**Kick-off memo: folding heavy-lift quadcopter**

Mapping, inspection and security crews need to lift heavy equipment where no vehicle can reach. We will build them a battery-powered industrial quadcopter that folds for storage and stands on its own landing legs.

**Flight**
- Payload is 50 kg. Customers' load frames bolt up with four M6 screws on a 200 x 200 mm square, centred under the aircraft. Leave at least 550 mm between these points and the ground.
- Peak thrust is at least 1.5 times the loaded weight.
- Ready to fly without payload, batteries in, it weighs no more than 60 kg.
- Customers' chargers serve 14-cell lithium packs, 53.2 V nominal. Hovering with full payload may draw 14 kW, and must last 8 minutes with a fifth of the charge left.
- The turning rotors stay inside a 4 m circle.

**Handling**
- One person folds the arms and changes the batteries without tools. No push or lift on an arm exceeds 120 N, and no battery pack weighs over 12 kg.
- Standing with arms folded, it fits 1.7 x 1.7 m of floor and 1.6 m of height.
- For the store shelf it must go under 1.0 m high and 3.0 m wide with nothing but the batteries taken off. A stand may be used for this.

**Abuse**
- It survives a level 2.5 g landing with full payload.
- It works outdoors in rain.

**Making it**
- We expect 60 a year. It is a mid-priced product: cost counts, but not ahead of flight safety.
- We are a small machining and sheet-metal shop. We cannot make fibre laminates, and tooling money covers two injection moulds at most.

The designer's answer:

## What 50 kg does to the numbers

My mass budget is 46 kg with batteries. Aluminium plates and cage may bring that nearer 53 kg, so I size for 103 kg at take-off: 1,010 N, or 253 N a rotor in hover.

- Peak thrust is 435 N a rotor, 1,740 N in all.
- At the arm's fold, 450 mm from the rotor, that gives 435 x 0.45 = 196 N m.
- A 2.5 g landing puts 1,010 x 2.5 / 4 = 630 N under each of four struts.

## Choices that fix the layout

| Choice | Alternative at the brief's limits | Taken |
|---|---|---|
| Rotor | 40 inch: hover power rises with 1/diameter, 14 x 52/40 = 18 kW. 60 inch, same gap between discs: 4.01 m over the tips | 52 inch, hubs on a 1,100 mm radius, 3.52 m over the tips |
| Fold | Sideways: thrust bends across a vertical pin, whose play tilts the rotor. Up, pivot above the tube: thrust opens the joint and the latch carries it | Down 120 degrees, pivot 43 mm below the tube's axis |
| Battery | One 60 Ah pack: 19.4 kg, too heavy to handle | Two 30 Ah packs, 9.7 kg each |
| Legs | Fixed: 1.37 m high, too tall for the shelf | Each swings 90 degrees out and up |

## Arms that thrust holds shut

With the pivot below, thrust presses the two knuckles together. Their faces meet only from 61 mm above the pivot, so contact and pin carry at most 196 / 0.061 = 3.2 kN. The latch hook works 94 mm from the pivot and holds only the arm's weight: 17.5 / 0.094 = 190 N, or 470 N in a 2.5 g landing. A 3 degree wedge takes up its play, an eccentric catch sets it, and a ball-lock pin enters only when the hook is home.

An arm let go would drop and swing, so the pivot has a brake. Five disc springs squeeze two linings with 5.75 kN: 2 x 0.25 x 5,750 x 9 mm = 26 N m, give or take 3, against 17.5 N m of weight. Four might give only 19 N m, too little once the linings wear. Lifting takes up to (17.5 + 29) / 0.45 = 103 N at the pod.

The tubes are 50 mm carbon, bought cut and drilled. The inner one has a 1.5 mm wall. At the root socket's mouth it sees 435 x 0.775 = 337 N m, or 125 MPa.

## Getting that moment into thin plates

Two 2 mm plates stand 72 mm apart. About the middle of a root socket thrust makes 366 N m, so each plate carries 366 / 0.072 = 5.1 kN an arm. Dowels locate the roots on the lower plate and take its pull. Dowelling the upper plate too would make eight more holes fight over position, so it floats 0.3 mm on its bolts and holds by friction. Five M6 bolts a root, at 11 N m, hold 9 to 10 kN. Standoffs brace this compressed plate against buckling; whether they stand close enough beside its windows and well has still to be worked out, for the proof load too.

## Rotor, motor and blade root

| Each rotor | Needs | Has |
|---|---|---|
| Torque in loaded hover | 15 N m at 1,880 rpm | 16 N m rated |
| Peak torque | 25 N m at 2,450 rpm | 26 N m |
| Current | 14,000 / 53.2 / 4 = 66 A from the packs in loaded hover; 25 x 60 / 9.55 = 157 A in the motor at peak torque | controller limited to 165 A |

Direct drive needs no gearbox. The shaft runs in two 6002 bearings on a turned base, and the lower one takes the lift. In forward flight two blades rock the base's 40 mm stem twice a turn, so both its ends have 3 mm fillets.

A 210 g blade pulls with about 4 kN. Its 10 mm shoulder screw stands 5 mm deep in the hub, which keeps that pull off the thread's neck. Two screws of its own keep the rotor cap on the shaft when the propeller is off.

## Cage, packs and payload

The cage hangs under the frame, so packs slide out at the tail without opening the canopy. Rails lie 15 mm off the pack's middle: a pack turned the wrong way up butts on the wall. Each meets a blind-mate socket and is held by one ball-lock pin. Rain would reach a bare socket's contacts, so a ring of soft closed-cell foam lies on its face, 3 mm thick, and the pack's front presses it to 2 mm.

Two cross tubes run under the cage. Four clamped collars on them give the M6 points, 630 mm above the ground, without drilling the carbon.

## Legs that want to spread

The struts lean 18 degrees. In the 2.5 g landing each bends most where the cross tube holds it: 630 N x 205 mm = 130 N m, or 112 MPa in 30 x 26 mm tube. The lock pin's hole lies on the neutral axis there. Above each clevis a 10 mm rib ties both plates together, because the lower plate alone would twist. Two ball-lock pins a leg hold it down, and the same pins hold it up.

## Leads through a fold

Folding draws 56 mm of each power lead. Printed bell mouths of 20 mm radius guide them. The leads are clamped on the outer side, so the plug feels no pull. A coil in the inner tube gives the length, and a shock cord draws it back.

## How sixty a year get made

| Pieces | Material | Process and what it asks |
|---|---|---|
| Frame plates | aluminium 7075-T6 | laser; only the lower one's dowel holes are reamed |
| Root sockets, knuckles | aluminium 6061-T6 | one extruded section, sawn and milled: 720 pieces a year |
| Motor bases, rotor caps | aluminium 6061-T6 | turned, then milled |
| Hubs | aluminium 7075-T6 | milled; blade pivots within 0.04 mm |
| Collars, clevises, tees, pod clamps | aluminium 6061-T6 | milled, open to the cutter |
| Cage, side walls | aluminium 5052-H32, 1.2 mm | laser and brake, inside radius 1.2 mm |
| Pod shells | PC-ABS | the only injection mould, 240 a year, with draft |
| Canopy | ASA | vacuum-formed, 3 degree draft, routed |
| Root fairings, lead guides, bus cover, camera mount | PA12 | powder printing, no tool |
| Hinge and fold pins, motor shafts | stainless steel 420 | turned, hardened; bearing faces ground |
| Arm and leg tubes, blades | carbon | bought |

Stators, magnet rings, bearings, controllers, packs, power switch and ball-lock pins are also bought.

## Building and servicing it

The lower plate is the bench: hangers, power switch and bus bars go on first. Side walls and inner arms follow in turn, then the upper plate, cage and legs. Outer arms go on with their brakes and latches, then pods and motors, canopy, propellers and packs. A speed controller hangs on its own screws, so it changes without loosening the motor. Four screws release a propeller.

## Check against the brief

| Target | Verdict |
|---|---|
| 50 kg on four M6, 200 mm square | met in layout; to be proof-loaded |
| 550 mm under the load points | met, 630 mm |
| Thrust 1.5 times weight | 1,740 / 1,010 = 1.7, or 1,740 / 1,050 = 1.66 with the parachute below; thrust to be tested |
| 60 kg ready to fly | to be weighed: 46 to 53 kg by estimate, or 50 to 57 kg with the parachute, which leaves only 3 kg at worst |
| 14 kW hover | missed at 57 kg with the parachute: 11.8 x (107 / 103)^1.5 = 12.5 kW at the shafts needs 89 % efficiency, but a good motor's 90 % and its controller's 97 % leave 87 %. At 53 kg, 11.8 kW needs 84 %, which is to be tested. So the aircraft must weigh no more than 53 kg with the parachute |
| 14-cell packs, 53.2 V | met |
| 8 minutes, a fifth left | 48 Ah / 263 A = 10.9 minutes; to be tested |
| 4 m circle | met, 3.52 m |
| Arms and packs by hand, 120 N | met by calculation, 103 N, no tools; to be measured |
| Pack under 12 kg | met, 9.7 kg |
| Standing, 1.7 x 1.7 x 1.6 m | met, 1.47 x 1.46 x 1.37 m |
| Shelf, 1.0 m high, 3.0 m wide | met, 0.87 and 2.62 m |
| 2.5 g landing | to be tested |
| Rain | to be tested; arm plugs and lamps are sealed, pods drain, and each battery socket has a gasket that the pack presses shut; the push this adds has to be tested too |
| 60 a year, two moulds | missed until quotes show that the extrusion die and the canopy's forming tool together cost no more than one injection mould. A second mould, for the root fairings, would use up the tooling money before these two are paid; so the fairings are printed in PA12, though each costs more |
| Mid price | not costed; bought parts and shop hours must be priced before release |

Trade-offs, each open until what I name for it is done:
- Losing one rotor loses the aircraft. It needs a parachute that fires by itself and stops the rotors, for which I allow 4 kg on top of the 53 kg; tests must show below what height it can't help and the ground has to be kept clear.
- Peak torque has 4 % in hand; the brief's thrust asks less, 25 x (1.5 x 1,050 / 4) / 435 = 23 N m. Hover torque has 6 %, so the windings' heat must be measured in a loaded hover, and a taller stator chosen if they run too hot.
- The fold brake's linings wear: how fast has to be tested, and the brake's setting must be checked in service.
- A proof load of 1.8 times the flight moment asks 9.2 kN of the upper plate's bolts, nearly all they hold; at 9 kN the plate would slip. The roots' upper faces must be roughened, and the load at which they slip measured.
- The motor stem needs a fatigue test before release, and a thicker wall if it cracks.
- In plan the satellite receiver stands 39 mm from a rotor disc. Its mast's sway in flight and landing has to be measured, and the mast stiffened if that gap could close.
- Folding the legs needs a stand, with the packs out. Pins pulled without one drop the aircraft, so each leg needs a catch that its load keeps shut.

Open points, not yet in the model that follows. Each is a need missed, and holds up its release, until this is worked out:
- Parachute: its size, its way out past the canopy, its anchorage in the frame, and what fires it and stops the rotors.
- Weight: where to take off whatever exceeds 53 kg with the parachute, up to 4 kg.
- Leg catches: a form that the leg's load keeps shut, and that a hand can free once a stand has taken the load.

design.py (build123d, millimetres) builds the pieces and their assembly, and ends with product, the parts list, where each made piece names the folder of its shop programs. Part 1 of 4:

FILE: design.py
"""Folding heavy-lift quadcopter: four 52 inch rotors in an X, a battery cage and two folding skid legs."""

import functools
import math
from collections import namedtuple

from build123d import *


# ---------------------------------------------------------------- layout (the nose points to -x)
ROTOR_R, ARM_Z, ARM_ANGLES = 1100, 1125, (45, 135, 225, 315)
FOLD_R, FOLD_DROP, ARM_FOLD = 650, 43, 120
SKID_Y, SKID_Z, LEG_LEAN, LEG_L, STRUT_X = 590, 30, 18, 1075, 100
SHEET = 1.2  # every bent piece; the inside radius is the same

# ---------------------------------------------------------------- centre frame
PLATE_L, PLATE_W, PLATE_CORNER, PLATE_T = 576, 558, 303, 2
FRAME_H = 72  # between the plates
FLOOR_Z, DECK_Z = ARM_Z - FRAME_H / 2, ARM_Z + FRAME_H / 2 + PLATE_T
BELLY_Z = FLOOR_Z - PLATE_T
STANDOFF_D, STANDOFF_AT = 8, ((120, 62), (62, 120), (30, 70))  # they keep the upper plate, which thrust compresses, from buckling
WALL_L, WALL_FLANGE, WALL_TOP_X = 280, 28, (-100, 0, 100)
# Over each leg's clevis a rib stands in the side wall, and takes the clevis' twist into both plates
LEG_RIB_T, LEG_RIB_Y, LEG_RIB_FOOT, LEG_RIB_HEAD, LEG_RIB_SCREWS = 10, (-18, 7), 16, 11, (-13, 2)  # y from the leg's pivot, inboard
DECK_WELL_D, UPPER_WINDOW, LOWER_WINDOW, REAR_WINDOW, WALL_SLOT = 116, (112, 240, 74), (104, 240, 84), (88, 190, 74), (78, 28)
COVER_T, COVER_LAP = 1, 6  # bonded panes shut the belly's windows

# ---------------------------------------------------------------- canopy
RIM_Z, CANOPY_L, CANOPY_W, CANOPY_CORNER, CANOPY_DRAFT, CANOPY_WALL = 1084, 590, 572, 314, 3, 1.5
CANOPY_EDGE_R, CANOPY_CORNER_R, CANOPY_SCREW_Z = 14, 25, 24
# x, then the heights over the rim on the centre line, at y = 200 and at y = 295
ROOF = [(-305, 130, 106, 78), (-260, 156, 130, 96), (-200, 174, 153, 122), (-110, 184, 171, 154), (-10, 186, 175, 163),
        (100, 172, 160, 143), (180, 148, 136, 115), (250, 124, 113, 94), (305, 106, 95, 78)]
# raised panels: x, height on the centre line, half width, height at the edge
HOOD = [(-262, 148, 105, 138), (-228, 174, 138, 161), (-170, 189, 178, 173), (-100, 195, 196, 183), (-10, 196, 200, 186),
        (100, 182, 192, 171), (180, 157, 168, 148), (240, 122, 125, 116)]
SPINE = [(-258, 146, 56, 143), (-228, 184, 64, 180), (-180, 202, 72, 198), (-100, 206, 78, 202), (-10, 204, 80, 200),
         (80, 195, 80, 191), (150, 178, 78, 174), (205, 138, 72, 135)]
PANEL_SLOPE, PANEL_SKIRT = 36, 40
NOTCH_W, NOTCH_H, NOTCH_R = 73, 86, 5
STRAP_W, STRAP_L, NOSE_STRAP_L, STRAP_FOOT = 40, 142, 120, 5
STRAP_PAD, STRAP_PAD_Z = (28, 30), 33
TRIM_W, TRIM_T = 10, 2  # a rubber frame round each arm
GASKET_L, GASKET_W, GASKET_T = 120, 16, 5

# ---------------------------------------------------------------- arms
TUBE_D, INNER_WALL, OUTER_WALL, CARBON = 50, 1.5, 1, 1.55e-3  # roll-wrapped carbon tube, ground to 0.05 either way; its grams a mm3
SOCKET_D, EXTRUDED_BORE, RIB_W, RIB_UP, RIB_DOWN, RIB_ROOT_R = 55, 49.3, 26, 64, 58, 2  # one extruded section for roots and knuckles
SOCKET_BORE, BONDED_BORE = TUBE_D + 0.1, TUBE_D + 0.25  # where the tube is pinched, and where it is bonded
GUIDE_T, GUIDE_LEADS, GUIDE_LEAD_D, GUIDE_SIGNAL, GUIDE_SIGNAL_D = 3, (9, -8), 12, 12, 8  # a disc at the root parts the leads and anchors their return cord
THROAT_D, THROAT_X, BELL_R, BELL_BACK, BELL_WALL, BELL_PLAY = 26, 18.5, 20, 20, 1.5, 0.4  # a bell mouth in each knuckle bends them to three diameters at least
BELL_TAIL_X, BELL_TAIL_W, BELL_TAIL_T = 54, 12, 3.5  # the tube's locating screw pins its tail
LEAD_D, SIGNAL_D, CORD_D, LEAD_Y, LEAD_Z = 8, 4, 4, 6.2, -6  # side by side across the fold
SADDLE_X, SADDLE_W, SADDLE_T, SADDLE_SCREW_Y, LEAD_CLAMP_L, LEAD_CLAMP_T, LEAD_SQUEEZE = (23, 36), 36, 9, 14.5, 10, 6, 0.88
COIL_X, COIL_R, COIL_PITCH, COIL_TURNS, WHIPPING_X = 252, 17, 84, 3, 550  # from the aircraft's middle
PAD_UP, PAD_DOWN, RIB_FILLET, LEAD_IN = 30, 29, 5.5, 0.5
ROOT_R, ROOT_L, ROOT_SCREWS, ROOT_LOCATE_X, ROOT_TAIL_SCREW, ROOT_WAIST = 190, 135, (10, 74, 102), 49, 126, (34, 64)
ROOT_DOWELS, ROOT_DOWEL_D, ROOT_DOWEL_L, ROOT_DOWEL_PLAY = (24, 88), 6, 10, 0.06  # they place each root on the lower plate and take its pull
# The upper plate floats 0.3 on its screws. Five a root, at 11 N m, hold 10 kN by friction: peak thrust asks 5 kN, the proof load 9.2
DECK_BOLTS = sorted(ROOT_SCREWS + ROOT_DOWELS)
ROOT_RIB_W, ROOT_RIB_L, ROOT_SHOULDER = 16, 112, 28  # the ribs are slimmed between the plates
INNER_TUBE_R, OUTER_TUBE_END, TUBE_SETBACK = 222, 42, 12
INNER_TUBE_L = FOLD_R - TUBE_SETBACK - INNER_TUBE_R
OUTER_TUBE_L = ROTOR_R + OUTER_TUBE_END - FOLD_R - TUBE_SETBACK
FAIRING_R, FAIRING_WALL, POST_R, POST_SEAT, POST_SEAT_D, POST_SEAT_T = 304, 1.8, 362, 43, 32, 4
FAIRING = [(0, 72, 88, 14), (60, 69, 83, 16), (128, 63, 71, 21), (196, 55, 55.4, 27)]  # x, width, height, corner radius
FAIRING_RIB_T, FAIRING_RIB_L, FAIRING_RIB_Y, FAIRING_COLLAR, TUBE_PLAY, MOULD_DRAFT = 1, 110, (4.5, 9.2), 3, 0.5, 0.6  # the upper ribs hold the aerial's nut
KNUCKLE_L, LUG_R, FORK_GAP, TONGUE_W, FORK_FLOOR, FORK_ROOF, FORK_CORNER, TONGUE_ROOT = 100, 13, 12.2, 10, 14, 28.2, 3.2, 25
EAR_DOWN, EAR_FROM, PINCH_X, PINCH_Z, LOCATE_X = 44, 60, (70, 90), -36, 48
SLIT_W, SLIT_SAW_D, SLIT_END = 2, 80, (56, -58)
PIN_D, PIN_PLAY, PIN_HEAD_D, PIN_HEAD_T, PIN_GRIP, PIN_TAIL, CLIP_D, CLIP_T = 8, 0.04, 12, 2, RIB_W + 0.2, 3, 6, 0.7
BUSH_D, BUSH_L, PRESS = 10, 8, 0.03
STOP_FROM, STOP_RELIEF = 18, 0.6  # the knuckles meet only above this height, far from the pivot
# Five nested disc springs squeeze the tongue's linings between two keyed steel plates with 5.75 kN, which gives 24 to 29 N m:
# the outer arm's weight asks 17.5 at most, so it stays wherever it is let go
FOLD_HEAD_D, FOLD_HEAD_T, FOLD_FLATS, FLATS_L, LINING_D, LINING_T, BRAKE_T, BRAKE_PLAY = 16, 10, 13, 4, 25, 1, 1.5, 0.1
FOLD_DISC, FOLD_DISCS, FOLD_WASHER_D, FOLD_WASHER_T = (18, 8.2, 1, 0.2), 5, 24, 2  # DIN 2093: outside, bore, thickness, dish as fitted; ISO 7093
LATCH_AT, CATCH_AT, LEVER_W, LEVER_GAP, LATCH_LIFT = (-8, 53), (84, 39), 12, 12.4, 10
HOOK_WEDGE, HOOK_SPARE = 3, 2.5  # the face's angle, and how much deeper the hook can sink as it wears
CATCH_THROW, CATCH_JOURNAL_D, CATCH_STUD_D, CATCH_FLATS = 0.8, 10, 6, 8  # the catch is an eccentric, turned until the hook sits home and then locked
SAFETY_D, SAFETY_Z, SAFETY_PLAY, LOCK_GRIP = 5, 51.6, 0.5, 30  # a ball-lock pin goes through post and lever only when the hook is home
GRIP_AT, GRIP_L = (132, 41.5), 40  # two fingers lift the lever by this cross pin
LATCH_POST_L, LATCH_POST_UP, LATCH_FLOOR, CATCH_POST, CATCH_POST_UP = 31, 62, 44.4, (73, 95), 57.5
SPRING_X, SPRING_SEAT, SPRING_D, SPRING_WIRE, SPRING_L, SPRING_FREE, SPRING_COILS = -22, 31, 9, 1.2, 17, 23, 6

# ---------------------------------------------------------------- pods (z from the arm's axis)
CLAMP_W, CLAMP_H, CLAMP_T, CLAMP_GAP, CLAMP_X, CLAMP_BOLT_Y, BOLT_SINK = 74, 30, 12, 1, 28, 31, 8  # the bolts are set to 3 N m
INSERT_D, INSERT_BORE, INSERT_L = TUBE_D - 2 * OUTER_WALL - 0.2, 45, 16  # bonded rings back the tube under the clamps
DOWEL_D, DOWEL_L, DOWEL_PRESS = 4, 12, 0.02  # each locates tube, clamp and motor on one another
POD = [(-CLAMP_H, 128, 82, 30), (4, 131, 93, 39), (40, 134.2, 114, 54), (75, 137.2, 137, 68)]  # z, length, width, radius
POD_WALL, POD_ROOT, NECK_X, NECK_D, HUMP_X, HUMP_Z, HUMP_D, HUMP_CAP_T = 1.8, 52, -112, 55, -136, 52, 40, 6  # neck, hump and nose start inside, at POD_ROOT
HUMP_BORE = 36.6  # a capped port for looking over the phase leads
NOSE_X, NOSE_D, NOSE_BORE, LENS_L, LENS_WALL, LUG_W, LUG_L, LUG_DOWN = 74, 54, 47.6, 30, 3, 20, 14, 52
SPIGOT_L, SPIGOT_BORE, SEAL_GROOVE, LENS_SCREW_X, LENS_TAB_T = 6.5, 41, (44.4, 1.8, 4.6), 57.5, 4  # for a 44 x 2 O-ring
ESC_SCREW_Y, SHELL_SCREWS, ESC_FLANGE_T, BOSS_H, LEAD_HOLE_D = 21, ((46, 23), (-46, -23)), 3, 11, 32
ESC_FLANGE, ESC_DRAIN = (106, 72), (36, 8)  # narrower than the floor's opening, and slotted: rain runs off at once
# The arm's plug sits on a tower inside the tube, sealed by a 17 x 1.5 O-ring and held by a coupling nut, M24 x 1
TOWER_D, TOWER_H, TOWER_BORE, TOWER_DEPTH, TOWER_THREAD, TOWER_KEY = 24, 14, 20, 10, 9, (8.5, 4)
ARM_PLUG_D, ARM_PLUG_H, ARM_PLUG_FLANGE, ARM_PLUG_PLAY, ARM_PLUG_GROOVE = 19, 6, (22.5, 2), 0.1, (17.6, 1.5, 3.6)
PLUG_NUT_D, PLUG_NUT_REACH, PLUG_NUT_LIP, PLUG_NUT_FLUTES = 28, 7, 2, 12
POD_VENT, POD_VENT_Z, POD_RIB_Z, POD_RIB_L, POD_RIB_H, POD_RIB_T = (72, 7), 59, (12, 34), 70, 1.2, 1.4
LIGHT_D, LIGHT_X, LIGHT_SCREW_Y, BOARD_T = 40, 76, 15, 1.6
LIGHT_WAY_D, LIGHT_WAY_X, LIGHT_LEAD_D, DRAIN_X, DRAIN_D = 12, 63.5, 3.5, -57.5, 4
PHASE_X, PHASE_Y, PHASE_D, PHASE_HOLE_D, TERMINAL_Y = (-13, 0, 13), 31, 6.5, 10, 36
PHASE_BLOCK, PHASE_MATE_Z, PHASE_PIN_D, PHASE_PIN_L = (40, 10), -12, 6, 8  # the controller plugs blind into a socket under the motor

# ---------------------------------------------------------------- motors (z from the arm's axis)
BEARING_D, BEARING_BORE, BEARING_W, BEARING_Z = 32, 15, 9, (40, 107)  # 6002
FOOT_D, FOOT_T, STEM_D, STEM_BORE, SHELF_D, SHELF_Z, STATOR_Z, STATOR_BORE, STATOR_SCREW_R = 96, 8, 40, 28, 60, 80, 87, 40, 25
STEM_FILLET = 3  # at foot and shelf: in forward flight the two blades rock the stem twice a turn
STEM_TOP = BEARING_Z[1] + BEARING_W
STATOR_D, STACK, SLOTS, POLES, CARRIER_T = 130, 22, 36, 42, 5
RING_D, RING_BORE, RING_Z, RING_H = 142, 138, 78, 42
CAP_D, CAP_TOP, CAP_T, CAP_SKIRT, CAP_RECESS_D, CAP_BOSS_D, HUB_Z = 146, 128, 3, 8, 132, 52, 131
PRELOAD_GAP, PRELOAD_T, PRELOAD_WAVES, PRELOAD_NIP = 1.2, 0.35, 3, 0.1  # a wave washer presses with 30 N under the upper bearing, whose outer ring floats
VENTS, VENT_R, VENT_SPOKE, VENT_CORNER = 6, (32, 58), 14, 5.5
FLANGE_D, FLANGE_T, LAND_D, SHAFT_TOP, SHAFT_NIP, SHAFT_FILLET, RETAINER_T = 40, 6, 20, 136, 0.5, 0.3, 3
HUB_L, HUB_W, HUB_T, HUB_BLOCK, HUB_PLATE_T, HUB_SCREW, BLADE_X = 130, 36, 8, 36, 5, (9, 11), 45
BELL_SCREW_R = 15.5  # the bell has two screws of its own, and their heads key the hub

# ---------------------------------------------------------------- blades (52 x 20 inch, bought)
BLADE_ROOT_D, BLADE_LAND, BLADE_BUSH_D, WASHER_D, WASHER_T, BLADE_FOLD = 38, 0.6, 14, 30, 1, 117.5
SHOULDER_D, SHOULDER_L, SHOULDER_THREAD = 10, 25, 13  # ISO 7379, M8
SHOULDER_SINK, SHOULDER_HOLE = 5, 8.2  # the shoulder stands in a bored seat in the hub, which keeps the blade's pull off the thread's neck
PIVOT_POSITION = 0.04  # hub and hub plate hold the blades' pivots within this zone, so that any plate fits any hub
END_PLAY, DISC_RECESS_D, DISC_RECESS = 0.2, 21, 0.5  # a disc spring in each root presses with 250 N and keeps the blade where it is put
DISC_D, DISC_BORE, DISC_T, DISC_DISH = 20, 10.2, 0.5, 0.4  # DIN 2093 series C, whose force hardly changes from half way to flat
HUB_GAP = SHOULDER_L - SHOULDER_SINK - HUB_PLATE_T
BLADE_ROOT_T = HUB_GAP - 2 * WASHER_T - END_PLAY
BLADE_Z = HUB_Z + HUB_T + WASHER_T + BLADE_ROOT_T / 2
# radius, leading edge ahead of the span line, chord, pitch angle, thickness
BLADE = [(53, 16.5, 33, 0, 12), (66, 16.5, 33, 0, 12), (80, 16.8, 34.5, 1, 12), (108, 19, 50, 10, 10), (152, 25, 82, 18, 8), (198, 29, 110, 20, 6.8), (235, 29, 108, 18, 6.2),
         (300, 27, 96, 15, 5.4), (400, 23, 80, 12, 4.4), (500, 19, 64, 10, 3.6), (600, 16, 49, 8, 2.9), (646, 14, 42, 7, 2.6), (660, 7, 26, 7, 2.2)]
# NACA 44xx: along the chord, half the thickness in thicknesses, the mean line's height in chords
AIRFOIL = [(0, 0, 0), (0.02, 0.2, 0.004), (0.1, 0.39, 0.018), (0.3, 0.5, 0.038), (0.6, 0.38, 0.036), (0.85, 0.17, 0.018), (1, 0, 0)]
SHANK = [0, 0.17, 0.35, 0.48, 0.48, 0.3, 0]  # half the thickness, at the same stations

# ---------------------------------------------------------------- legs (z along the strut from the skid's axis)
LEG_D, LEG_WALL, STRUT_WALL = 30, 1.5, 2  # ground carbon tube; the struts, which a landing bends most, have the thicker wall
SKID_L, SLEEVE_D, SLEEVE_WALL, SLEEVE_L, SKID_CAP_T = 844, 60, 15.5, 280, 3
TEE_R, TEE_FROM, TEE_TO, TEE_SOCKET_D, TEE_TOP, TEE_EAR_W, TEE_PINCH = 19, -20, 28, 36, 52, 15, (22.5, 42)
CLAMP_SLIT, EAR_FILLET, PINCHED_BORE, SKID_BORE = 3.2, 4.2, LEG_D + 0.1, LEG_D + 0.25
TEE_CROSS_SLIT = (5, 25)  # x and z of the saw cut that frees the ears from the socket's floor
EYE_W, EYE_NECK, EYE_FLANGE_T, PLUG_L, PLUG_WALL, PLUG_LEAD, BOND_PLAY = 12, 15, 3, 32, 2.4, 1, 0.2
STRUT_L = LEG_L - EYE_NECK - EYE_FLANGE_T - TEE_R
# Each leg swings out and up in its clevises. Two ball-lock pins hold it down in the stays' forks, or folded in the clevises
LEG_FOLD, LEG_PIN_D, LEG_PIN_HOLE, STOW_AT, STOW_LOBE, STOP_FACE_FROM = 90, 6, 6.1, (11, -9), 7, 4
PIN_SLEEVE_D, SLEEVE_LEAD_IN = 9, 0.4  # bonded across the strut, it takes the pin's bearing off the laminate
LEG_PIVOT_Y = SKID_Y - LEG_L * math.sin(math.radians(LEG_LEAN))
LEG_PIVOT_Z = SKID_Z + LEG_L * math.cos(math.radians(LEG_LEAN))
CLEVIS_H, CLEVIS_L, CLEVIS_W, CLEVIS_FOOT, CLEVIS_SCREW_X = BELLY_Z - LEG_PIVOT_Z, 56, 36, 6, 22
COLLAR_W, COLLAR_T, COLLAR_PAD, COLLAR_EAR, COLLAR_SCREW = 48, 10, 18, 9, 19.5
BRACE_L, BRACE_W, BRACE_T, BRACE_Z, BRACE_COLLAR = 296, 146, 1.5, 422, 56
BRACE_WINDOWS = [[(44, -11), (104, -33), (104, 33), (44, 11)], [(0, 16), (64, 40), (-64, 40)]]
PERCH_Z, PERCH_PITCH, PERCH_L, PERCH_W, SPACER_D, SPACER_WALL, SPACER_L = 585, 70, 100, 60, 8, 1.5, 60  # the accessory plate

# ---------------------------------------------------------------- cage
CAGE_Z, CAGE_H, CAGE_L, CAGE_W, CAGE_LIP, CAGE_LIP_L = 680, 288, 337, 440, 60, 264
TAB_X, TAB_Z, TAB_HOLES = 212, (22, 272), ((192, 52), (194, 228))
CAGE_WINDOW = [(-85, 215), (-85, 100), (-65, 78), (65, 78), (85, 100), (85, 215)]
CAGE_TIE_SLOT, CAGE_TIE_Z, FRONT_SLIT = (6, 12), 276, (56, 5)
FRONT_X, FRONT_FLANGE, FRONT_H, FRONT_TOP_W, FRONT_SLOT, FRONT_SLOT_Y, FRONT_SLOT_Z = -172, 37, 340, 260, (44, 195), 145, 155
HANGER_X, HANGER_W, HANGER_T, HANGER_SCREW_Z, FRONT_SCREW_Z = 153, 16, 10, (258, 276), (25, 140)
TIE_Y, TIE_W, TIE_L, TIE_DROP = 85, 40, 30, 22  # two ears of the front wall, on blocks under the frame, stop cage and legs swaying
TIE_X, TIE_Z = FRONT_X + SHEET + HANGER_T / 2, BELLY_Z - TIE_DROP - CAGE_Z
HANGER_Y, HANGER_FOOT = CAGE_W / 2 - SHEET - HANGER_T / 2, 248
HANGER_L = BELLY_Z - CAGE_Z - HANGER_FOOT
PACK_L, PACK_W, PACK_H, PACK_Y, PACK_GROOVE = 300, 97, 242, 157, 6
RAIL_X, RAIL_W, RAIL_H, RAIL_SCREW_X, RAIL_HOLES = (-131, 168), 10, 27, 122, (9, 22, 16)  # the holes' number, pitch and diameter
RAIL_OFFSET = 15  # rails and grooves lie outboard of the pack's middle: the wrong way up, it butts on the cage's wall
RAIL_Y, RAIL_RAMP, RAIL_TAPER, RAIL_NOSE, GROOVE_MOUTH = PACK_Y + RAIL_OFFSET, 45, 43, 3, (19, 25)  # lead-ins at the cage's mouth and the pack's front
PACK_PLUG, SOCKET_PLAY, SOCKET_FUNNEL = (12, 20, 38), 0.7, 3
SOCKET_SEAL_W, SOCKET_SEAL_T = 4, 2  # a foam ring round the socket's mouth, 3 thick until the pack presses it
PACK_Z = CAGE_Z + SHEET + RAIL_H - PACK_GROOVE
PACK_MIDDLE = PACK_Z + PACK_H / 2
SOCKET_Y, SOCKET_Z, SOCKET_SCREW_Z = 186, PACK_MIDDLE - CAGE_Z, 28  # the pack's front covers the whole foam ring
SETTING = 1.5  # holes for hangers, sockets and latch blocks are so much over their screws: these are set with packs and lock pins in
PACK_PIN_X, PACK_PIN_Z, BLOCK_L, BLOCK_H, BLOCK_T, BLOCK_EDGE, BLOCK_SCREW_Z = 188, 155, 40, 64, 12, 1.5, 22
STAY_Z, STAY_COLLAR_Y, PAYLOAD_Y = CAGE_Z - COLLAR_PAD, (140, 204), 100  # a collar either side of each pack's rail
DOUBLER_L, DOUBLER_W, DOUBLER_T = 60, 26, 3  # they carry the outer collars' load to the foot of the walls
STAY_Y = SKID_Y - (STAY_Z - SKID_Z) * math.tan(math.radians(LEG_LEAN))
STAY_S = (STAY_Z - SKID_Z) / math.cos(math.radians(LEG_LEAN))
FORK_W, FORK_BACK, STAY_GAP = 40, 6, 30.2
PAYLOAD_T, PAYLOAD_BOSS_W, PAYLOAD_DROP, PAYLOAD_THREAD, PAYLOAD_EAR, PAYLOAD_PINCH = 12, 13, 32, 10, (28, 15), 23  # the load hangs on four collars, each tapped M6
STAY_FLOOR = LEG_D / 2 * (1 / math.cos(math.radians(LEG_LEAN)) + math.tan(math.radians(LEG_LEAN))) + 0.5
STAY_L = 2 * (STAY_Y - STAY_FLOOR - FORK_BACK)

# ---------------------------------------------------------------- electrics
BUS_T, BUS_ARM_W, BUS_LUG_R, BUS_OFFSET, BUS_FEED, PILLAR_H, PILLAR_Y = 2, 20, 52, 12, (-68, 22), 16, 20
PLUS_Z, MINUS_Z = FLOOR_Z + PILLAR_H, FLOOR_Z + 2 * PILLAR_H + BUS_T
BUS_COVER_R, BUS_COVER_H, BUS_COVER_WALL, BUS_COVER_FEED, LUG_D = 68, 50, 1.2, (85.5, 76), 11
SWITCH_X, SWITCH_SCREWS, INLET_X, INLET_Y = -135, ((-176, 42), (-176, -42), (-94, 42), (-94, -42)), -160, (10, 27)
STOP_X = 215
TRAY_L, TRAY_W, DAMPER_AT, DAMPER_H = 124, 116, (52, 48), 15
POWER_X, POWER_L, POWER_W, POWER_HOLES, POWER_LIFT, POWER_PLUG_X = -146, 80, 125, (35, 57.5), 8, 32
POWER_RAILS = (37.5, 12.5, -12.5, -37.5)  # y of the stages: 5 V twice, radio, video
PACK_VOLTS, FULL_VOLTS = 53.2, 60.9  # 14 cells of 3.8 V, charged to 4.35 V
RADIO_X, DECK_SLOT_X, GROMMET_X, GROMMET_D = 150, 228, -205, 16
MAST_D, MAST_TOP, MAST_FOOT_D, MAST_FOOT_H, MAST_SOCKET, POST_STUD_L = 12, 228, 24, 36, 24, 10
STUD_D, STUD_RELIEF, MAST_WAY_D, MAST_WALL = 10, (8.4, 2), 5, 1
CAMERA_X, CAMERA_Z, CAMERA_SHELF, CAMERA_SCREW = -330, 1014, 1050, (-238, 18)


# ---------------------------------------------------------------- features
# kind: "drill", "flat" (a flat floor), "ream" or "tap"; a blind tapped hole's pilot runs three pitches deeper; sink: the lead-in at its mouth
Bore = namedtuple("Bore", "at along d depth kind blind sink", defaults=("drill", False, 0))
PITCH = {3: 0.5, 4: 0.7, 5: 0.8, 6: 1, 8: 1.25}
UP, DOWN, AFT, FORE, FAR, NEAR = (0, 0, 1), (0, 0, -1), (1, 0, 0), (-1, 0, 0), (0, 1, 0), (0, -1, 0)
FOOTED, HUNG = (Align.CENTER, Align.CENTER, Align.MIN), (Align.CENTER, Align.CENTER, Align.MAX)
BOTH = (-1, 1)


def facing(at, way):
    """A place whose z points that way."""
    return Plane(at, z_dir=way).location


def polar(r, angle):
    return r * math.cos(math.radians(angle)), r * math.sin(math.radians(angle))


def on_arms(*spots):
    """Points given along and across an arm, in the plan of all four."""
    return [tuple(Vector(*spot).rotate(Axis.Z, angle))[:2] for angle in ARM_ANGLES for spot in spots]


def corners(x, y):
    return [(i * x, j * y) for i in BOTH for j in BOTH]


def octagon(length, width, corner):
    a, b, s = length / 2, width / 2, corner * math.sqrt(2)
    return [(a, s - a), (s - b, b), (b - s, b), (-a, s - a), (-a, a - s), (b - s, -b), (s - b, -b), (a, a - s)]


def tangent(centre, radius, point, side):
    """Where a line from the point touches the circle."""
    dx, dy = point[0] - centre[0], point[1] - centre[1]
    x, y = polar(radius, math.degrees(math.atan2(dy, dx) + side * math.acos(radius / math.hypot(dx, dy))))
    return centre[0] + x, centre[1] + y


def outline(points):
    """A sketch through (x, y) corners; a third number rounds that corner."""
    with BuildSketch() as sketch:
        with BuildLine():
            Polyline([p[:2] for p in points], close=True)
        make_face()
        for x, y, radius in (p for p in points if len(p) > 2):
            fillet(sketch.vertices().sort_by_distance((x, y, 0))[0], radius)
    return sketch.sketch


def holes(bores):
    for b in bores:
        with Locations(facing(b.at, b.along)):
            Cylinder(b.d / 2, b.depth, align=FOOTED, mode=Mode.SUBTRACT)
            if b.blind and b.kind != "flat":
                pitch = PITCH[b.d] if b.kind == "tap" else 0
                r, floor = (b.d - pitch) / 2, b.depth + 3 * pitch
                add(turned([(0, 0), (r, 0), (r, floor), (0, floor + 0.6 * r)]), mode=Mode.SUBTRACT)
            if b.sink:
                Cone(b.d / 2 + b.sink, b.d / 2, b.sink, align=FOOTED, mode=Mode.SUBTRACT)


def rounds(d, spots):
    """Round holes in the open sketch."""
    with Locations(*spots):
        Circle(d / 2, mode=Mode.SUBTRACT)


def turned(profile, bores=()):
    """A piece revolved about z from (radius, z) corners."""
    with BuildPart() as piece:
        with BuildSketch(Plane.XZ):
            add(outline(profile))
        revolve(axis=Axis.Z)
        holes(bores)
    return piece.part


def tube(d, wall, length, bores=(), plane=Plane.XY):
    with BuildPart() as piece:
        with BuildSketch(plane):
            Circle(d / 2)
            Circle(d / 2 - wall, mode=Mode.SUBTRACT)
        extrude(amount=length)
        holes(bores)
    return piece.part


def with_flats(pin, top, across):
    """Two flats for a spanner at the pin's upper end."""
    with BuildPart() as piece:
        add(pin)
        with Locations(*[(0, s * across, top) for s in BOTH]):
            Box(2 * across, across, FLATS_L, align=HUNG, mode=Mode.SUBTRACT)
    return piece.part


def draft_over(length):
    return length * math.tan(math.radians(MOULD_DRAFT))


def drafted(d, length, inward=False):
    """A moulded post of that diameter at its tip on z = 0, growing toward its root below; inward: a cored hole, which narrows."""
    return turned([(0, 0), (d / 2, 0), (d / 2 + draft_over(-length if inward else length), -length), (0, -length)])


def channel(width, height, lip=0):
    """The section of a U bent from sheet, open upward, with lips turned in if asked."""
    w, t = width / 2, SHEET
    top = [(w, height, 2 * t), (w - lip, height), (w - lip, height - t), (w - t, height - t, t)] if lip else [(w, height), (w - t, height)]
    half = [(w, 0, 2 * t), *top, (w - t, t, t)]
    return outline(half + [(-p[0], *p[1:]) for p in half[::-1]])


# ---------------------------------------------------------------- centre frame
WALL_SCREW_Y = PLATE_W / 2 - LEG_PIVOT_Y
WALL_FOOT_X = [s * STRUT_X + t * CLEVIS_SCREW_X for s in BOTH for t in BOTH]
WALLS = [Rot(0, 0, 90 * k) * Pos(0, -(PLATE_L if k % 2 else PLATE_W) / 2, 0) for k in range(4)]
STANDOFFS = [spot for x, y in STANDOFF_AT for spot in corners(x, y)]
FEEDS = [(BUS_FEED[0], s * BUS_FEED[1]) for s in (1, -1)]
TIES = [(TIE_X, s * TIE_Y) for s in BOTH]
POWER_SCREWS = [(POWER_X + x, y) for x, y in corners(*POWER_HOLES)]
CAMERA_SCREWS = [(CAMERA_SCREW[0], s * CAMERA_SCREW[1]) for s in BOTH]
PILLARS = [(0, s * PILLAR_Y) for s in BOTH]
RIB_SCREWS = [(x, y) for step in LEG_RIB_SCREWS for x, y in corners(STRUT_X, LEG_PIVOT_Y - step)]
PLATE_BORES = [Bore((x, y, PLATE_T), DOWN, ROOT_DOWEL_D + ROOT_DOWEL_PLAY, PLATE_T, "ream") for x, y in on_arms(*[(ROOT_R + x, 0) for x in ROOT_DOWELS])]


def on_walls(xs):
    return [tuple((wall * Pos(x, WALL_SCREW_Y, 0)).position)[:2] for wall in WALLS for x in xs]


def plate_window(near, far, band):
    """Between two diagonals, from which it keeps band away along x."""
    return outline([(band - near, near, 8), (near - band, near, 8), (far - band, far, 8), (band - far, far, 8)])


def frame_plate(root_screws, wall_screws, window):
    with BuildSketch() as sketch:
        add(outline([(*p, 12) for p in octagon(PLATE_L, PLATE_W, PLATE_CORNER)]))
        rounds(6.6, on_arms(*[(ROOT_R + x, 0) for x in root_screws]))
        rounds(4.5, STANDOFFS)
        rounds(5.5, on_walls(wall_screws))
        with PolarLocations(0, 2):
            add(plate_window(*window), mode=Mode.SUBTRACT)
    return sketch.sketch


def make_lower_plate():
    with BuildPart() as piece:
        with BuildSketch():
            add(frame_plate(ROOT_SCREWS, WALL_FOOT_X, LOWER_WINDOW))
            add(plate_window(*REAR_WINDOW), rotation=-90, mode=Mode.SUBTRACT)
            rounds(5.5, corners(HANGER_X, HANGER_Y) + TIES + PILLARS + RIB_SCREWS)
            rounds(4.5, [*SWITCH_SCREWS, *CAMERA_SCREWS])
            rounds(GROMMET_D + 0.2, [(STOP_X, 0)])
            rounds(GROMMET_D, [(GROMMET_X, 0)])
            with Locations((INLET_X, 0)):
                RectangleRounded(22, 74, 5, mode=Mode.SUBTRACT)
        extrude(amount=PLATE_T)
        holes(PLATE_BORES)
    return piece.part


def window_cover(window):
    with BuildPart() as piece:
        with BuildSketch():
            add(plate_window(*window))
            offset(amount=COVER_LAP)
        extrude(amount=COVER_T)
    return piece.part


def make_belly_cover():
    return window_cover(LOWER_WINDOW)


def make_tail_cover():
    return window_cover(REAR_WINDOW)


def make_upper_plate():
    with BuildPart() as piece:
        with BuildSketch():
            add(frame_plate(DECK_BOLTS, WALL_TOP_X, UPPER_WINDOW))
            rounds(DECK_WELL_D, [(0, 0)])  # the signal leads rise through it
            rounds(3.4, corners(*DAMPER_AT) + POWER_SCREWS)
            with Locations(*[(s * DECK_SLOT_X, 0) for s in BOTH]):
                RectangleRounded(44, 190, 20, mode=Mode.SUBTRACT)
        extrude(amount=PLATE_T)
    return piece.part


STANDOFF_BORES = [Bore((0, 0, 0), UP, 4, 10, "tap", True), Bore((0, 0, FRAME_H), DOWN, 4, 10, "tap", True)]


def make_standoff():
    with BuildPart() as piece:
        Cylinder(STANDOFF_D / 2, FRAME_H, align=FOOTED)
        holes(STANDOFF_BORES)
    return piece.part


WALL_NUT_Z = RIM_Z + CANOPY_SCREW_Z - ARM_Z


def make_side_wall():
    """A channel between the plates' edges: its web at y = 0, its flanges inboard."""
    with BuildPart() as piece:
        with BuildSketch(Plane((0, 0, 0), UP, FORE).rotated((0, 180, 0))):
            add(channel(FRAME_H, WALL_FLANGE))
        extrude(amount=WALL_L / 2, both=True)
        with BuildSketch(Plane.XZ):
            with GridLocations(WALL_L / 3, 0, 3, 1):
                with Locations((0, WALL_SLOT[1] / 2 - 3)):
                    SlotOverall(*WALL_SLOT)
        extrude(amount=-SHEET, mode=Mode.SUBTRACT)
        holes([Bore((x, WALL_SCREW_Y, -FRAME_H / 2), UP, 6.4, SHEET) for x in WALL_FOOT_X])  # for M5 clinch nuts
        holes([Bore((x, WALL_SCREW_Y, FRAME_H / 2), DOWN, 6.4, SHEET) for x in WALL_TOP_X])
        holes([Bore((0, 0, WALL_NUT_Z), FAR, 5.4, SHEET)])  # for an M4 clinch nut
        holes([Bore((s * STRUT_X, WALL_SCREW_Y + y, -FRAME_H / 2), UP, 5.5, SHEET) for s in BOTH for y in LEG_RIB_SCREWS])
    return piece.part


LEG_RIB_H = FRAME_H - 2 * SHEET
LEG_RIB_BORES = [*[Bore((0, y, 0), UP, 5, 12, "tap", True) for y in LEG_RIB_SCREWS], Bore((0, 0, LEG_RIB_H), DOWN, 5, 10, "tap", True)]


def make_leg_rib():
    """Between the side wall's flanges, from the point over the leg's pivot; +y is inboard."""
    (out, inner), head = LEG_RIB_Y, LEG_RIB_HEAD / 2
    side = [(out, 0, 1), (inner, 0), (inner, LEG_RIB_FOOT), (head, LEG_RIB_H), (-head, LEG_RIB_H), (out, LEG_RIB_FOOT, 10)]
    with BuildPart() as piece:
        extrude(Plane.YZ * outline(side), amount=LEG_RIB_T / 2, both=True)
        holes(LEG_RIB_BORES)
    return piece.part


# ---------------------------------------------------------------- canopy
def along_x(rows, column):
    """How steeply that column of the rows rises at each of them."""
    near = [(rows[max(k - 1, 0)], rows[min(k + 1, len(rows) - 1)]) for k in range(len(rows))]
    return [(b[column] - a[column]) / (b[0] - a[0]) for a, b in near]


def raised_panel(rows, wall):
    run = PANEL_SKIRT / math.tan(math.radians(PANEL_SLOPE))
    with BuildPart() as panel:
        for (x, top, half, edge), slope in zip(rows, along_x(rows, 1)):
            drop, half = wall * math.hypot(1, slope), half - wall * math.tan(math.radians(PANEL_SLOPE / 2))
            top, edge = top - drop, edge - drop
            with BuildSketch(Plane.YZ.offset(x)):
                with BuildLine():
                    ThreePointArc((-half, edge), (0, top), (half, edge))
                    Polyline((half, edge), (half + run, edge - PANEL_SKIRT), (-half - run, edge - PANEL_SKIRT), (-half, edge))
                make_face()
        loft()
    return panel.part


@functools.cache
def canopy_body(wall=0, below=0):
    """The canopy as a solid, that much inside its skin and running that far below its rim."""
    grow = below * math.tan(math.radians(CANOPY_DRAFT)) - wall
    with BuildPart() as body:
        with BuildSketch(Plane.XY.offset(-below)):
            Polygon(*octagon(CANOPY_L + 2 * grow, CANOPY_W + 2 * grow, CANOPY_CORNER + grow), align=None)
        extrude(amount=200 + below, taper=CANOPY_DRAFT)
        fillet([e for e in body.edges() if e.bounding_box().size.Z > 100], CANOPY_CORNER_R - wall)
        for (x, top, shoulder, edge), slope in zip(ROOF, along_x(ROOF, 2)):
            drop = wall * math.hypot(1, slope, 0.2)
            points = [(y, z - drop) for y, z in ((-295, edge), (-200, shoulder), (0, top), (200, shoulder), (295, edge))]
            with BuildSketch(Plane.YZ.offset(x)):
                with BuildLine():
                    add(Edge.make_spline([Vector(p) for p in points], parameters=[y for y, _ in points]))
                    Polyline(points[-1], (295, 300), (-295, 300), points[0])
                make_face()
        loft(mode=Mode.SUBTRACT)
        fillet(body.faces().filter_by(GeomType.BSPLINE)[0].edges(), CANOPY_EDGE_R - wall)
        add(raised_panel(HOOD, wall))
        add(raised_panel(SPINE, wall))
    return body.part


SKIRT = [Rot(0, 0, 90 * k) * Pos(0, -(CANOPY_L if k % 2 else CANOPY_W) / 2, 0) for k in range(4)]
SKIRT_LEAN = CANOPY_SCREW_Z * math.tan(math.radians(CANOPY_DRAFT))
CANOPY_BORES = [Bore(tuple((side * Pos(0, 0, CANOPY_SCREW_Z)).position), tuple(Vector(FAR).rotate(Axis.Z, 90 * k)), 5, 6) for k, side in enumerate(SKIRT)]


def make_canopy():
    with BuildPart() as piece:
        add(canopy_body())
        add(canopy_body(CANOPY_WALL, 5), mode=Mode.SUBTRACT)
        for angle in ARM_ANGLES:
            with BuildSketch(Plane.YZ.rotated((0, 0, angle)).offset(CANOPY_CORNER - 15)):
                RectangleRounded(NOTCH_W, 2 * NOTCH_H, NOTCH_R)
            extrude(amount=20, mode=Mode.SUBTRACT)
        holes(CANOPY_BORES)
    return piece.part


def strap(length):
    """Bonded on the skirt, it spreads the load of the canopy's screw."""
    with BuildPart() as piece:
        with BuildSketch():
            with Locations((0, STRAP_FOOT + length / 2)):
                RectangleRounded(STRAP_W, length, 4)
            rounds(5, [(0, CANOPY_SCREW_Z)])
        extrude(amount=SHEET)
    return piece.part


def make_canopy_strap():
    return strap(STRAP_L)


def make_nose_strap():
    return strap(NOSE_STRAP_L)


def make_strap_pad():
    """Under the head of the canopy's screw."""
    with BuildPart() as piece:
        with BuildSketch():
            with Locations((0, STRAP_PAD_Z)):
                RectangleRounded(*STRAP_PAD, 2)
            rounds(5, [(0, CANOPY_SCREW_Z)])
        extrude(amount=SHEET)
    return piece.part


def make_root_trim():
    with BuildPart() as piece:
        with BuildSketch():
            RectangleRounded(NOTCH_W + 2 * TRIM_W, 2 * (NOTCH_H + TRIM_W), NOTCH_R)
            RectangleRounded(NOTCH_W, 2 * NOTCH_H, NOTCH_R, mode=Mode.SUBTRACT)
            split(bisect_by=Plane.ZX)
        extrude(amount=TRIM_T)
    return piece.part


def make_canopy_gasket():
    with BuildPart() as piece:
        with BuildSketch():
            RectangleRounded(GASKET_L, GASKET_W, 2)
            rounds(6, [(0, 0)])
        extrude(amount=GASKET_T)
    return piece.part


# ---------------------------------------------------------------- arms (x outward, z up)
def socket_section():
    with BuildSketch() as sketch:
        Circle(SOCKET_D / 2)
        with Locations((0, (RIB_UP - RIB_DOWN) / 2)):
            Rectangle(RIB_W, RIB_UP + RIB_DOWN)
        fillet([v for v in sketch.vertices() if abs(abs(v.X) - RIB_W / 2) < 0.01 and abs(v.Y) < SOCKET_D / 2], RIB_ROOT_R)
        Circle(EXTRUDED_BORE / 2, mode=Mode.SUBTRACT)
    return sketch.sketch


def socket_blank(side_view, mouth, bore, depth):
    """The extruded section with its ribs cut to a side view, bored so deep from the mouth where the tube enters."""
    with BuildPart() as piece:
        extrude(Plane.YZ * socket_section(), amount=150, both=True)
        extrude(Plane.XZ * side_view, amount=SOCKET_D, both=True, mode=Mode.INTERSECT)
        holes([Bore((mouth, 0, 0), FORE if mouth > 0 else AFT, bore, depth, sink=LEAD_IN)])
    return piece.part


ROOT_DEPTH = ROOT_R + ROOT_L - INNER_TUBE_R + GUIDE_T
ROOT_BORES = [Bore((x, 0, s * FRAME_H / 2), (0, 0, -s), 6, 12, "tap") for s, row in zip(BOTH, (ROOT_SCREWS, DECK_BOLTS)) for x in row]
ROOT_BORES += [Bore((x, 0, -FRAME_H / 2), UP, ROOT_DOWEL_D - DOWEL_PRESS, 12, "ream") for x in ROOT_DOWELS]
ROOT_BORES += [*[Bore((ROOT_LOCATE_X, 0, s * PAD_UP), (0, 0, -s), 5, 6, "tap") for s in BOTH], Bore((ROOT_TAIL_SCREW, 0, -FRAME_H / 2), UP, 4, 12, "tap")]


def make_root_socket():
    h, (a, b) = FRAME_H / 2, ROOT_WAIST
    side = [(0, -h), (a, -h), (a + 6, -PAD_UP, RIB_FILLET), (b - 6, -PAD_UP, RIB_FILLET), (b, -h), (ROOT_L, -h),
            (ROOT_L, h), (b, h), (b - 6, PAD_UP, RIB_FILLET), (a + 6, PAD_UP, RIB_FILLET), (a, h), (0, h)]
    with BuildPart() as piece:
        add(socket_blank(outline(side), ROOT_L, BONDED_BORE, ROOT_DEPTH))
        for up in BOTH:
            with BuildSketch(Plane.XY.offset(up * ROOT_SHOULDER)):
                with Locations(*[(0, s * (ROOT_RIB_W + RIB_W) / 2) for s in BOTH]):
                    RectangleRounded(2 * ROOT_RIB_L, RIB_W, RIB_FILLET)
            extrude(amount=up * h, mode=Mode.SUBTRACT)
        holes(ROOT_BORES)
    return piece.part


def fairing_body(wall):
    with BuildPart() as body:
        for x, width, height, radius in FAIRING:
            with BuildSketch(Plane.YZ.offset(x)):
                RectangleRounded(width - 2 * wall, height - 2 * wall, radius - wall)
        loft()
    return body.part


FAIRING_SCREW_X, FAIRING_SCREW_Z, FAIRING_POST_X = ROOT_R + ROOT_TAIL_SCREW - FAIRING_R, -43.5, POST_R - FAIRING_R


def fairing_room():
    """Open at both ends; it narrows all the way to the collar on the tube. It is printed, but keeps a mould's draft for larger numbers."""
    length, seat = FAIRING[-1][0], POST_SEAT - POST_SEAT_T
    with BuildPart() as ribs:  # they stand on the socket's ribs
        for side, across in zip(BOTH, FAIRING_RIB_Y):
            for y in (-across, across):
                for x in (0, FAIRING_RIB_L):
                    with BuildSketch(Plane.YZ.offset(x)):
                        with Locations((y, side * (FRAME_H / 2 + 10.3))):
                            Rectangle(FAIRING_RIB_T + 2 * draft_over(x), 20 + 2 * draft_over(x))
                loft()
        with Locations((FAIRING_POST_X - 11, 0, seat)):
            Box(40, 2 * FAIRING_RIB_Y[1], 10, align=(Align.MIN, Align.CENTER, Align.MIN))
    with BuildPart() as room:
        add(fairing_body(FAIRING_WALL))
        add(ribs.part, mode=Mode.SUBTRACT)
        with Locations((length, 0, 0)):
            Box(2 * FAIRING_COLLAR, 70, 70, mode=Mode.SUBTRACT)
        with Locations(facing((length, 0, 0), FORE)):
            Cylinder((TUBE_D + TUBE_PLAY) / 2, FAIRING_COLLAR, align=FOOTED)
    return room.part


def make_root_fairing():
    with BuildPart() as piece:
        add(fairing_body(0))
        with Locations((FAIRING_POST_X, 0, POST_SEAT)):
            add(drafted(POST_SEAT_D, POST_SEAT_T + 1))
        add(fairing_room(), mode=Mode.SUBTRACT)
        holes([Bore((FAIRING_POST_X, 0, POST_SEAT), DOWN, STUD_D + 0.4, POST_SEAT_T), Bore((FAIRING_SCREW_X, 0, FAIRING_SCREW_Z), UP, 4.5, 2),
               Bore((FAIRING_SCREW_X, 0, FAIRING_SCREW_Z), DOWN, 9, 2)])
    return piece.part


INNER_TUBE_BORES = [Bore((ROOT_R + ROOT_LOCATE_X - INNER_TUBE_R, 0, TUBE_D / 2), DOWN, 5.3, TUBE_D),
                    Bore((FOLD_R - LOCATE_X - INNER_TUBE_R, 0, TUBE_D / 2), DOWN, 4.2, 5)]
OUTER_TUBE_BORES = [Bore((LOCATE_X - TUBE_SETBACK, 0, TUBE_D / 2), DOWN, 4.2, 5),
                    *[Bore((OUTER_TUBE_L - OUTER_TUBE_END + s * CLAMP_X, 0, TUBE_D / 2), DOWN, DOWEL_D + 0.2, 5) for s in BOTH],
                    Bore((OUTER_TUBE_L - OUTER_TUBE_END, 0, -TUBE_D / 2), UP, LEAD_HOLE_D, 10)]


def make_inner_tube():
    return tube(TUBE_D, INNER_WALL, INNER_TUBE_L, INNER_TUBE_BORES, Plane.YZ)


def make_outer_tube():
    return tube(TUBE_D, OUTER_WALL, OUTER_TUBE_L, OUTER_TUBE_BORES, Plane.YZ)


def make_cable_guide():
    """Between the root's step and the tube's end; the return cord is knotted behind its middle hole."""
    with BuildPart() as piece:
        with BuildSketch():
            Circle(TUBE_D / 2)
            rounds(GUIDE_LEAD_D, [(s * GUIDE_LEADS[0], GUIDE_LEADS[1]) for s in BOTH])
            rounds(GUIDE_SIGNAL_D, [(0, GUIDE_SIGNAL)])
            rounds(CORD_D + 0.5, [(0, 0)])
        extrude(amount=GUIDE_T)
    return piece.part

def bell_mouth(tube_wall):
    """Along x from the fold. Its rim seats on the tube's end, and its lip turns the leads through half of the fold."""
    rim, tail, mouth = (TUBE_D - BELL_PLAY) / 2, (TUBE_D - BELL_PLAY) / 2 - tube_wall, -ARM_FOLD / 2

    def on_lip(angle, depth=0):
        out, along = polar(BELL_R - depth, angle)
        return THROAT_X + along, THROAT_D / 2 + BELL_R - out

    face, neck = on_lip(mouth)[0], math.degrees(math.acos((THROAT_D / 2 + BELL_R - rim + BELL_WALL) / (BELL_R - BELL_WALL)))
    with BuildPart() as piece:
        with BuildSketch():
            with BuildLine():
                ThreePointArc(on_lip(mouth), on_lip(0), on_lip(BELL_BACK))
                Line(on_lip(BELL_BACK), on_lip(BELL_BACK, BELL_WALL))
                ThreePointArc(on_lip(BELL_BACK, BELL_WALL), on_lip(0, BELL_WALL), on_lip(-neck, BELL_WALL))
                Polyline(on_lip(-neck, BELL_WALL), (TUBE_SETBACK, rim - BELL_WALL), (TUBE_SETBACK, rim), (face, rim), on_lip(mouth))
            make_face()
        revolve(axis=Axis.X)
        with BuildSketch(Plane.YZ.offset(TUBE_SETBACK / 2)):
            Circle(tail)
            Circle(tail - BELL_TAIL_T, mode=Mode.SUBTRACT)
            Rectangle(BELL_TAIL_W, rim, align=(Align.CENTER, Align.MIN), mode=Mode.INTERSECT)
        extrude(amount=BELL_TAIL_X - TUBE_SETBACK / 2)
        holes([Bore((LOCATE_X, 0, rim), DOWN, 4.4, 2 * BELL_TAIL_T)])
    return piece.part


def make_inner_guide():
    return bell_mouth(INNER_WALL)


def lead_window():
    """What saddle and clamp leave of the three leads' section."""
    with BuildSketch(Plane.YZ) as sketch:
        with Locations(*[(s * LEAD_Y, LEAD_Z) for s in BOTH]):
            Circle(LEAD_SQUEEZE * LEAD_D / 2)
        with Locations((0, LEAD_Z)):
            Rectangle(2 * LEAD_Y, LEAD_SQUEEZE * SIGNAL_D)
    return sketch.sketch


LEAD_CLAMP_X = SADDLE_X[1] - LEAD_CLAMP_L / 2
LEAD_SCREWS = [(LEAD_CLAMP_X, s * SADDLE_SCREW_Y) for s in BOTH]


def make_outer_guide():
    """The leads are clamped on its saddle, so that the fold's pull never reaches the plug."""
    start, end = SADDLE_X
    with BuildPart() as saddle:
        with Locations((start, 0, LEAD_Z)):
            Box(end - start, SADDLE_W, SADDLE_T, align=(Align.MIN, Align.CENTER, Align.MAX))
        extrude(lead_window(), amount=end, mode=Mode.SUBTRACT)
        holes([Bore((x, y, LEAD_Z), DOWN, 2.3, SADDLE_T) for x, y in LEAD_SCREWS])
    with BuildPart() as piece:
        add(bell_mouth(OUTER_WALL))
        add(saddle.part)
    return piece.part


def make_lead_clamp():
    with BuildPart() as piece:
        with Locations((LEAD_CLAMP_X, 0, LEAD_Z)):
            Box(LEAD_CLAMP_L, SADDLE_W, LEAD_CLAMP_T, align=FOOTED)
        extrude(lead_window(), amount=SADDLE_X[1], mode=Mode.SUBTRACT)
        holes([Bore((x, y, LEAD_Z), UP, 3.3, LEAD_CLAMP_T) for x, y in LEAD_SCREWS])
    return piece.part


def knuckle_bores(way):
    """Pinch screws and the tube's locating screw, on the knuckle that points that way from the fold."""
    return [*[Bore((way * x, RIB_W / 2, PINCH_Z), NEAR, 5.5, RIB_W / 2) for x in PINCH_X],
            *[Bore((way * x, -SLIT_W / 2, PINCH_Z), NEAR, 5, (RIB_W - SLIT_W) / 2, "tap") for x in PINCH_X],
            Bore((way * LOCATE_X, 0, PAD_UP), DOWN, 4, 6, "tap")]


def knuckle_slit(way):
    with BuildSketch(Plane.XZ) as sketch:
        with Locations((way * (SLIT_END[0] + KNUCKLE_L / 2), SLIT_END[1])):
            SlotCenterToCenter(KNUCKLE_L, SLIT_SAW_D)
    return sketch.sketch


PIVOT = (0, -FOLD_DROP)
PAD_Y = TONGUE_W / 2 + LINING_T + BRAKE_T  # the fold pin's head slides in one cheek, and presses plates, linings and tongue against the other
FORK_Y, FOLD_GAP = BRAKE_PLAY, 2 * (PAD_Y + BRAKE_PLAY)
CATCH_JOURNAL = (CATCH_AT[0], CATCH_AT[1] - CATCH_THROW)
INNER_KNUCKLE_BORES = [*knuckle_bores(-1), Bore((0, RIB_W / 2, -FOLD_DROP), NEAR, PIN_D, RIB_W, "ream"),
                       Bore((0, RIB_W / 2, -FOLD_DROP), NEAR, FOLD_HEAD_D, RIB_W / 2 - TONGUE_W / 2, "ream", sink=LEAD_IN),
                       Bore((LATCH_AT[0], RIB_W / 2, LATCH_AT[1]), NEAR, PIN_D, RIB_W, "ream", sink=LEAD_IN),
                       Bore((SPRING_X, 0, LATCH_FLOOR), DOWN, SPRING_D + 1, LATCH_FLOOR - SPRING_SEAT, "flat", True)]
OUTER_KNUCKLE_BORES = [*knuckle_bores(1), Bore((0, RIB_W / 2, -FOLD_DROP), NEAR, BUSH_D, RIB_W, "ream"),
                       Bore((CATCH_JOURNAL[0], RIB_W / 2, CATCH_JOURNAL[1]), NEAR, CATCH_JOURNAL_D, RIB_W / 2, "ream", sink=LEAD_IN),
                       Bore((CATCH_JOURNAL[0], RIB_W / 2, CATCH_JOURNAL[1]), NEAR, CATCH_STUD_D, RIB_W, "ream"),
                       Bore((CATCH_AT[0], RIB_W / 2, SAFETY_Z), NEAR, SAFETY_D + 0.1, RIB_W, sink=LEAD_IN)]


def make_inner_knuckle():
    """Thrust shuts its end face against the outer knuckle's; its fork carries the pull, its post the latch."""
    crest = (4, LUG_R - FOLD_DROP)
    with BuildSketch() as side:
        add(outline([(-KNUCKLE_L, -EAR_DOWN), (-EAR_FROM, -EAR_DOWN, 3), (-EAR_FROM + 7, -PAD_DOWN, RIB_FILLET), (-35, -PAD_DOWN, RIB_FILLET),
                     (-FORK_FLOOR - 8, -FOLD_DROP - LUG_R, 3), (0, -FOLD_DROP - LUG_R), tangent(PIVOT, LUG_R, crest, -1), crest, (0, crest[1]),
                     (0, LATCH_POST_UP), (-LATCH_POST_L, LATCH_POST_UP, 6), (-LATCH_POST_L, PAD_UP, RIB_FILLET), (-KNUCKLE_L, PAD_UP)]))
        with Locations(PIVOT):
            Circle(LUG_R)
    with BuildPart() as piece:
        add(socket_blank(side.sketch, -KNUCKLE_L, SOCKET_BORE, KNUCKLE_L))
        with BuildSketch(Plane.YZ.offset(-FORK_FLOOR)):
            with Locations((FORK_Y, -FORK_ROOF - 20)):
                RectangleRounded(FOLD_GAP, 40, FORK_CORNER)
        extrude(amount=40, mode=Mode.SUBTRACT)
        with Locations((0, 0, LATCH_FLOOR)):
            Box(80, LEVER_GAP, 30, align=FOOTED, mode=Mode.SUBTRACT)
        extrude(knuckle_slit(-1), amount=SLIT_W / 2, both=True, mode=Mode.SUBTRACT)
        holes(INNER_KNUCKLE_BORES)
    return piece.part


def make_outer_knuckle():
    """The sloping underside of its tongue lands on the fork's floor when the arm is folded."""
    def underside(run):
        x, z, _ = Vector(-FORK_FLOOR, -run).rotate(Axis.Z, ARM_FOLD)
        return x, z - FOLD_DROP

    crest, (a, b) = (-4, LUG_R - FOLD_DROP), CATCH_POST
    with BuildSketch() as side:
        add(outline([(KNUCKLE_L, -EAR_DOWN), (KNUCKLE_L, PAD_UP + 4), (b, CATCH_POST_UP, 5), (a, CATCH_POST_UP, 5), (a - 7, PAD_UP, RIB_FILLET), (0, PAD_UP),
                     (0, STOP_FROM), (STOP_RELIEF, STOP_FROM), (STOP_RELIEF, crest[1]), crest, tangent(PIVOT, LUG_R, crest, 1),
                     tangent(PIVOT, LUG_R, underside(9), -1), underside(9), (*underside(55), RIB_FILLET), (EAR_FROM, -EAR_DOWN, 3)]))
        with Locations(PIVOT):
            Circle(LUG_R)
    with BuildPart() as piece:
        add(socket_blank(side.sketch, KNUCKLE_L, SOCKET_BORE, KNUCKLE_L))
        with BuildSketch(Plane.XY.offset(-PAD_DOWN)):
            with Locations(*[(TONGUE_ROOT - 30, s * (TONGUE_W / 2 + 15)) for s in BOTH]):
                RectangleRounded(60, 30, RIB_FILLET)
        extrude(amount=-40, mode=Mode.SUBTRACT)
        with Locations((CATCH_AT[0], 0, PAD_UP)):
            Box(60, LEVER_GAP, 30, align=FOOTED, mode=Mode.SUBTRACT)
        extrude(knuckle_slit(1), amount=SLIT_W / 2, both=True, mode=Mode.SUBTRACT)
        holes(OUTER_KNUCKLE_BORES)
    return piece.part


LEVER_BORES = [Bore((LATCH_AT[0], LEVER_W / 2, LATCH_AT[1]), NEAR, PIN_D, LEVER_W, "ream"),
               Bore((CATCH_AT[0], LEVER_W / 2, SAFETY_Z + (HOOK_SPARE - SAFETY_PLAY) / 2), NEAR, SAFETY_D + SAFETY_PLAY + HOOK_SPARE, LEVER_W),
               Bore((GRIP_AT[0], LEVER_W / 2, GRIP_AT[1]), NEAR, DOWEL_D - DOWEL_PRESS, LEVER_W, "ream")]
PIN_R, PIN_END = (PIN_D - PIN_PLAY) / 2, -PIN_GRIP - CLIP_T - PIN_TAIL


def make_latch_lever():
    """Drawn shut, in the knuckles' coordinates. Its ramp rides over the rising pin; then the spring sinks the hook's self-locking wedge until the fold has no play."""
    pull = (Vector(CATCH_AT) - Vector(LATCH_AT)).normalized()
    lift = pull.rotate(Axis.Z, 90)

    def by_pin(out, up):
        return tuple(Vector(CATCH_AT) + pull * out + lift * up)[:2]

    def on_wedge(up):
        return by_pin(PIN_R / math.cos(wedge) - up * math.tan(wedge), up)

    wedge, tail, belly, roof = math.radians(HOOK_WEDGE), SPRING_SEAT + SPRING_L, LATCH_FLOOR + 0.6, PIN_R + HOOK_SPARE
    toe = on_wedge(-6)
    side = [(-29, tail), (-16, tail, 3), (-10, belly), (0, belly), (10, 51, 8), (58, 51, 20), (*by_pin(-8, roof), 4), (*on_wedge(roof), 2.9),
            toe, (toe[0] + 2, toe[1]), (110, 42, 8), (151, 31, 2), (154, 36, 2), (114, 56, 40), (62, 63, 100), (-10, 62, 20), (-29, 54, 2)]
    with BuildPart() as piece:
        extrude(Plane.XZ * outline(side), amount=LEVER_W / 2, both=True)
        holes(LEVER_BORES)
    return piece.part


def make_latch_spring():
    return tube(SPRING_D, SPRING_WIRE, SPRING_L)


PIN_GROOVE = (-PIN_GRIP, -PIN_GRIP - CLIP_T - 0.05)  # for a DIN 6799 clip


def pin_profile(stock=0):
    """One hardened pin for clevises and latches; stock: what is left on its shank for grinding."""
    head, r, (a, b) = PIN_HEAD_D / 2, PIN_R + stock, PIN_GROOVE
    return [(0, PIN_HEAD_T), (head, PIN_HEAD_T), (head, 0), (r, 0), (r, a), (CLIP_D / 2, a), (CLIP_D / 2, b), (r, b),
            (r, PIN_END + LEAD_IN + stock), (PIN_R - LEAD_IN, PIN_END), (0, PIN_END)]


def make_hinge_pin():
    return turned(pin_profile())


def make_brake_plate():
    """Its square heel lies on the fork's floor, so that neither it nor the fold pin turns with the arm."""
    with BuildPart() as piece:
        with BuildSketch():
            Circle(LINING_D / 2)
            Rectangle(FORK_FLOOR - BRAKE_PLAY, LINING_D, align=(Align.MAX, Align.CENTER))
            rounds(PIN_D + 0.2, [(0, 0)])
        extrude(amount=BRAKE_T)
    return piece.part


FOLD_NIP = 0.03  # the stack's edges are drawn so far into the washer and the nut that they press on
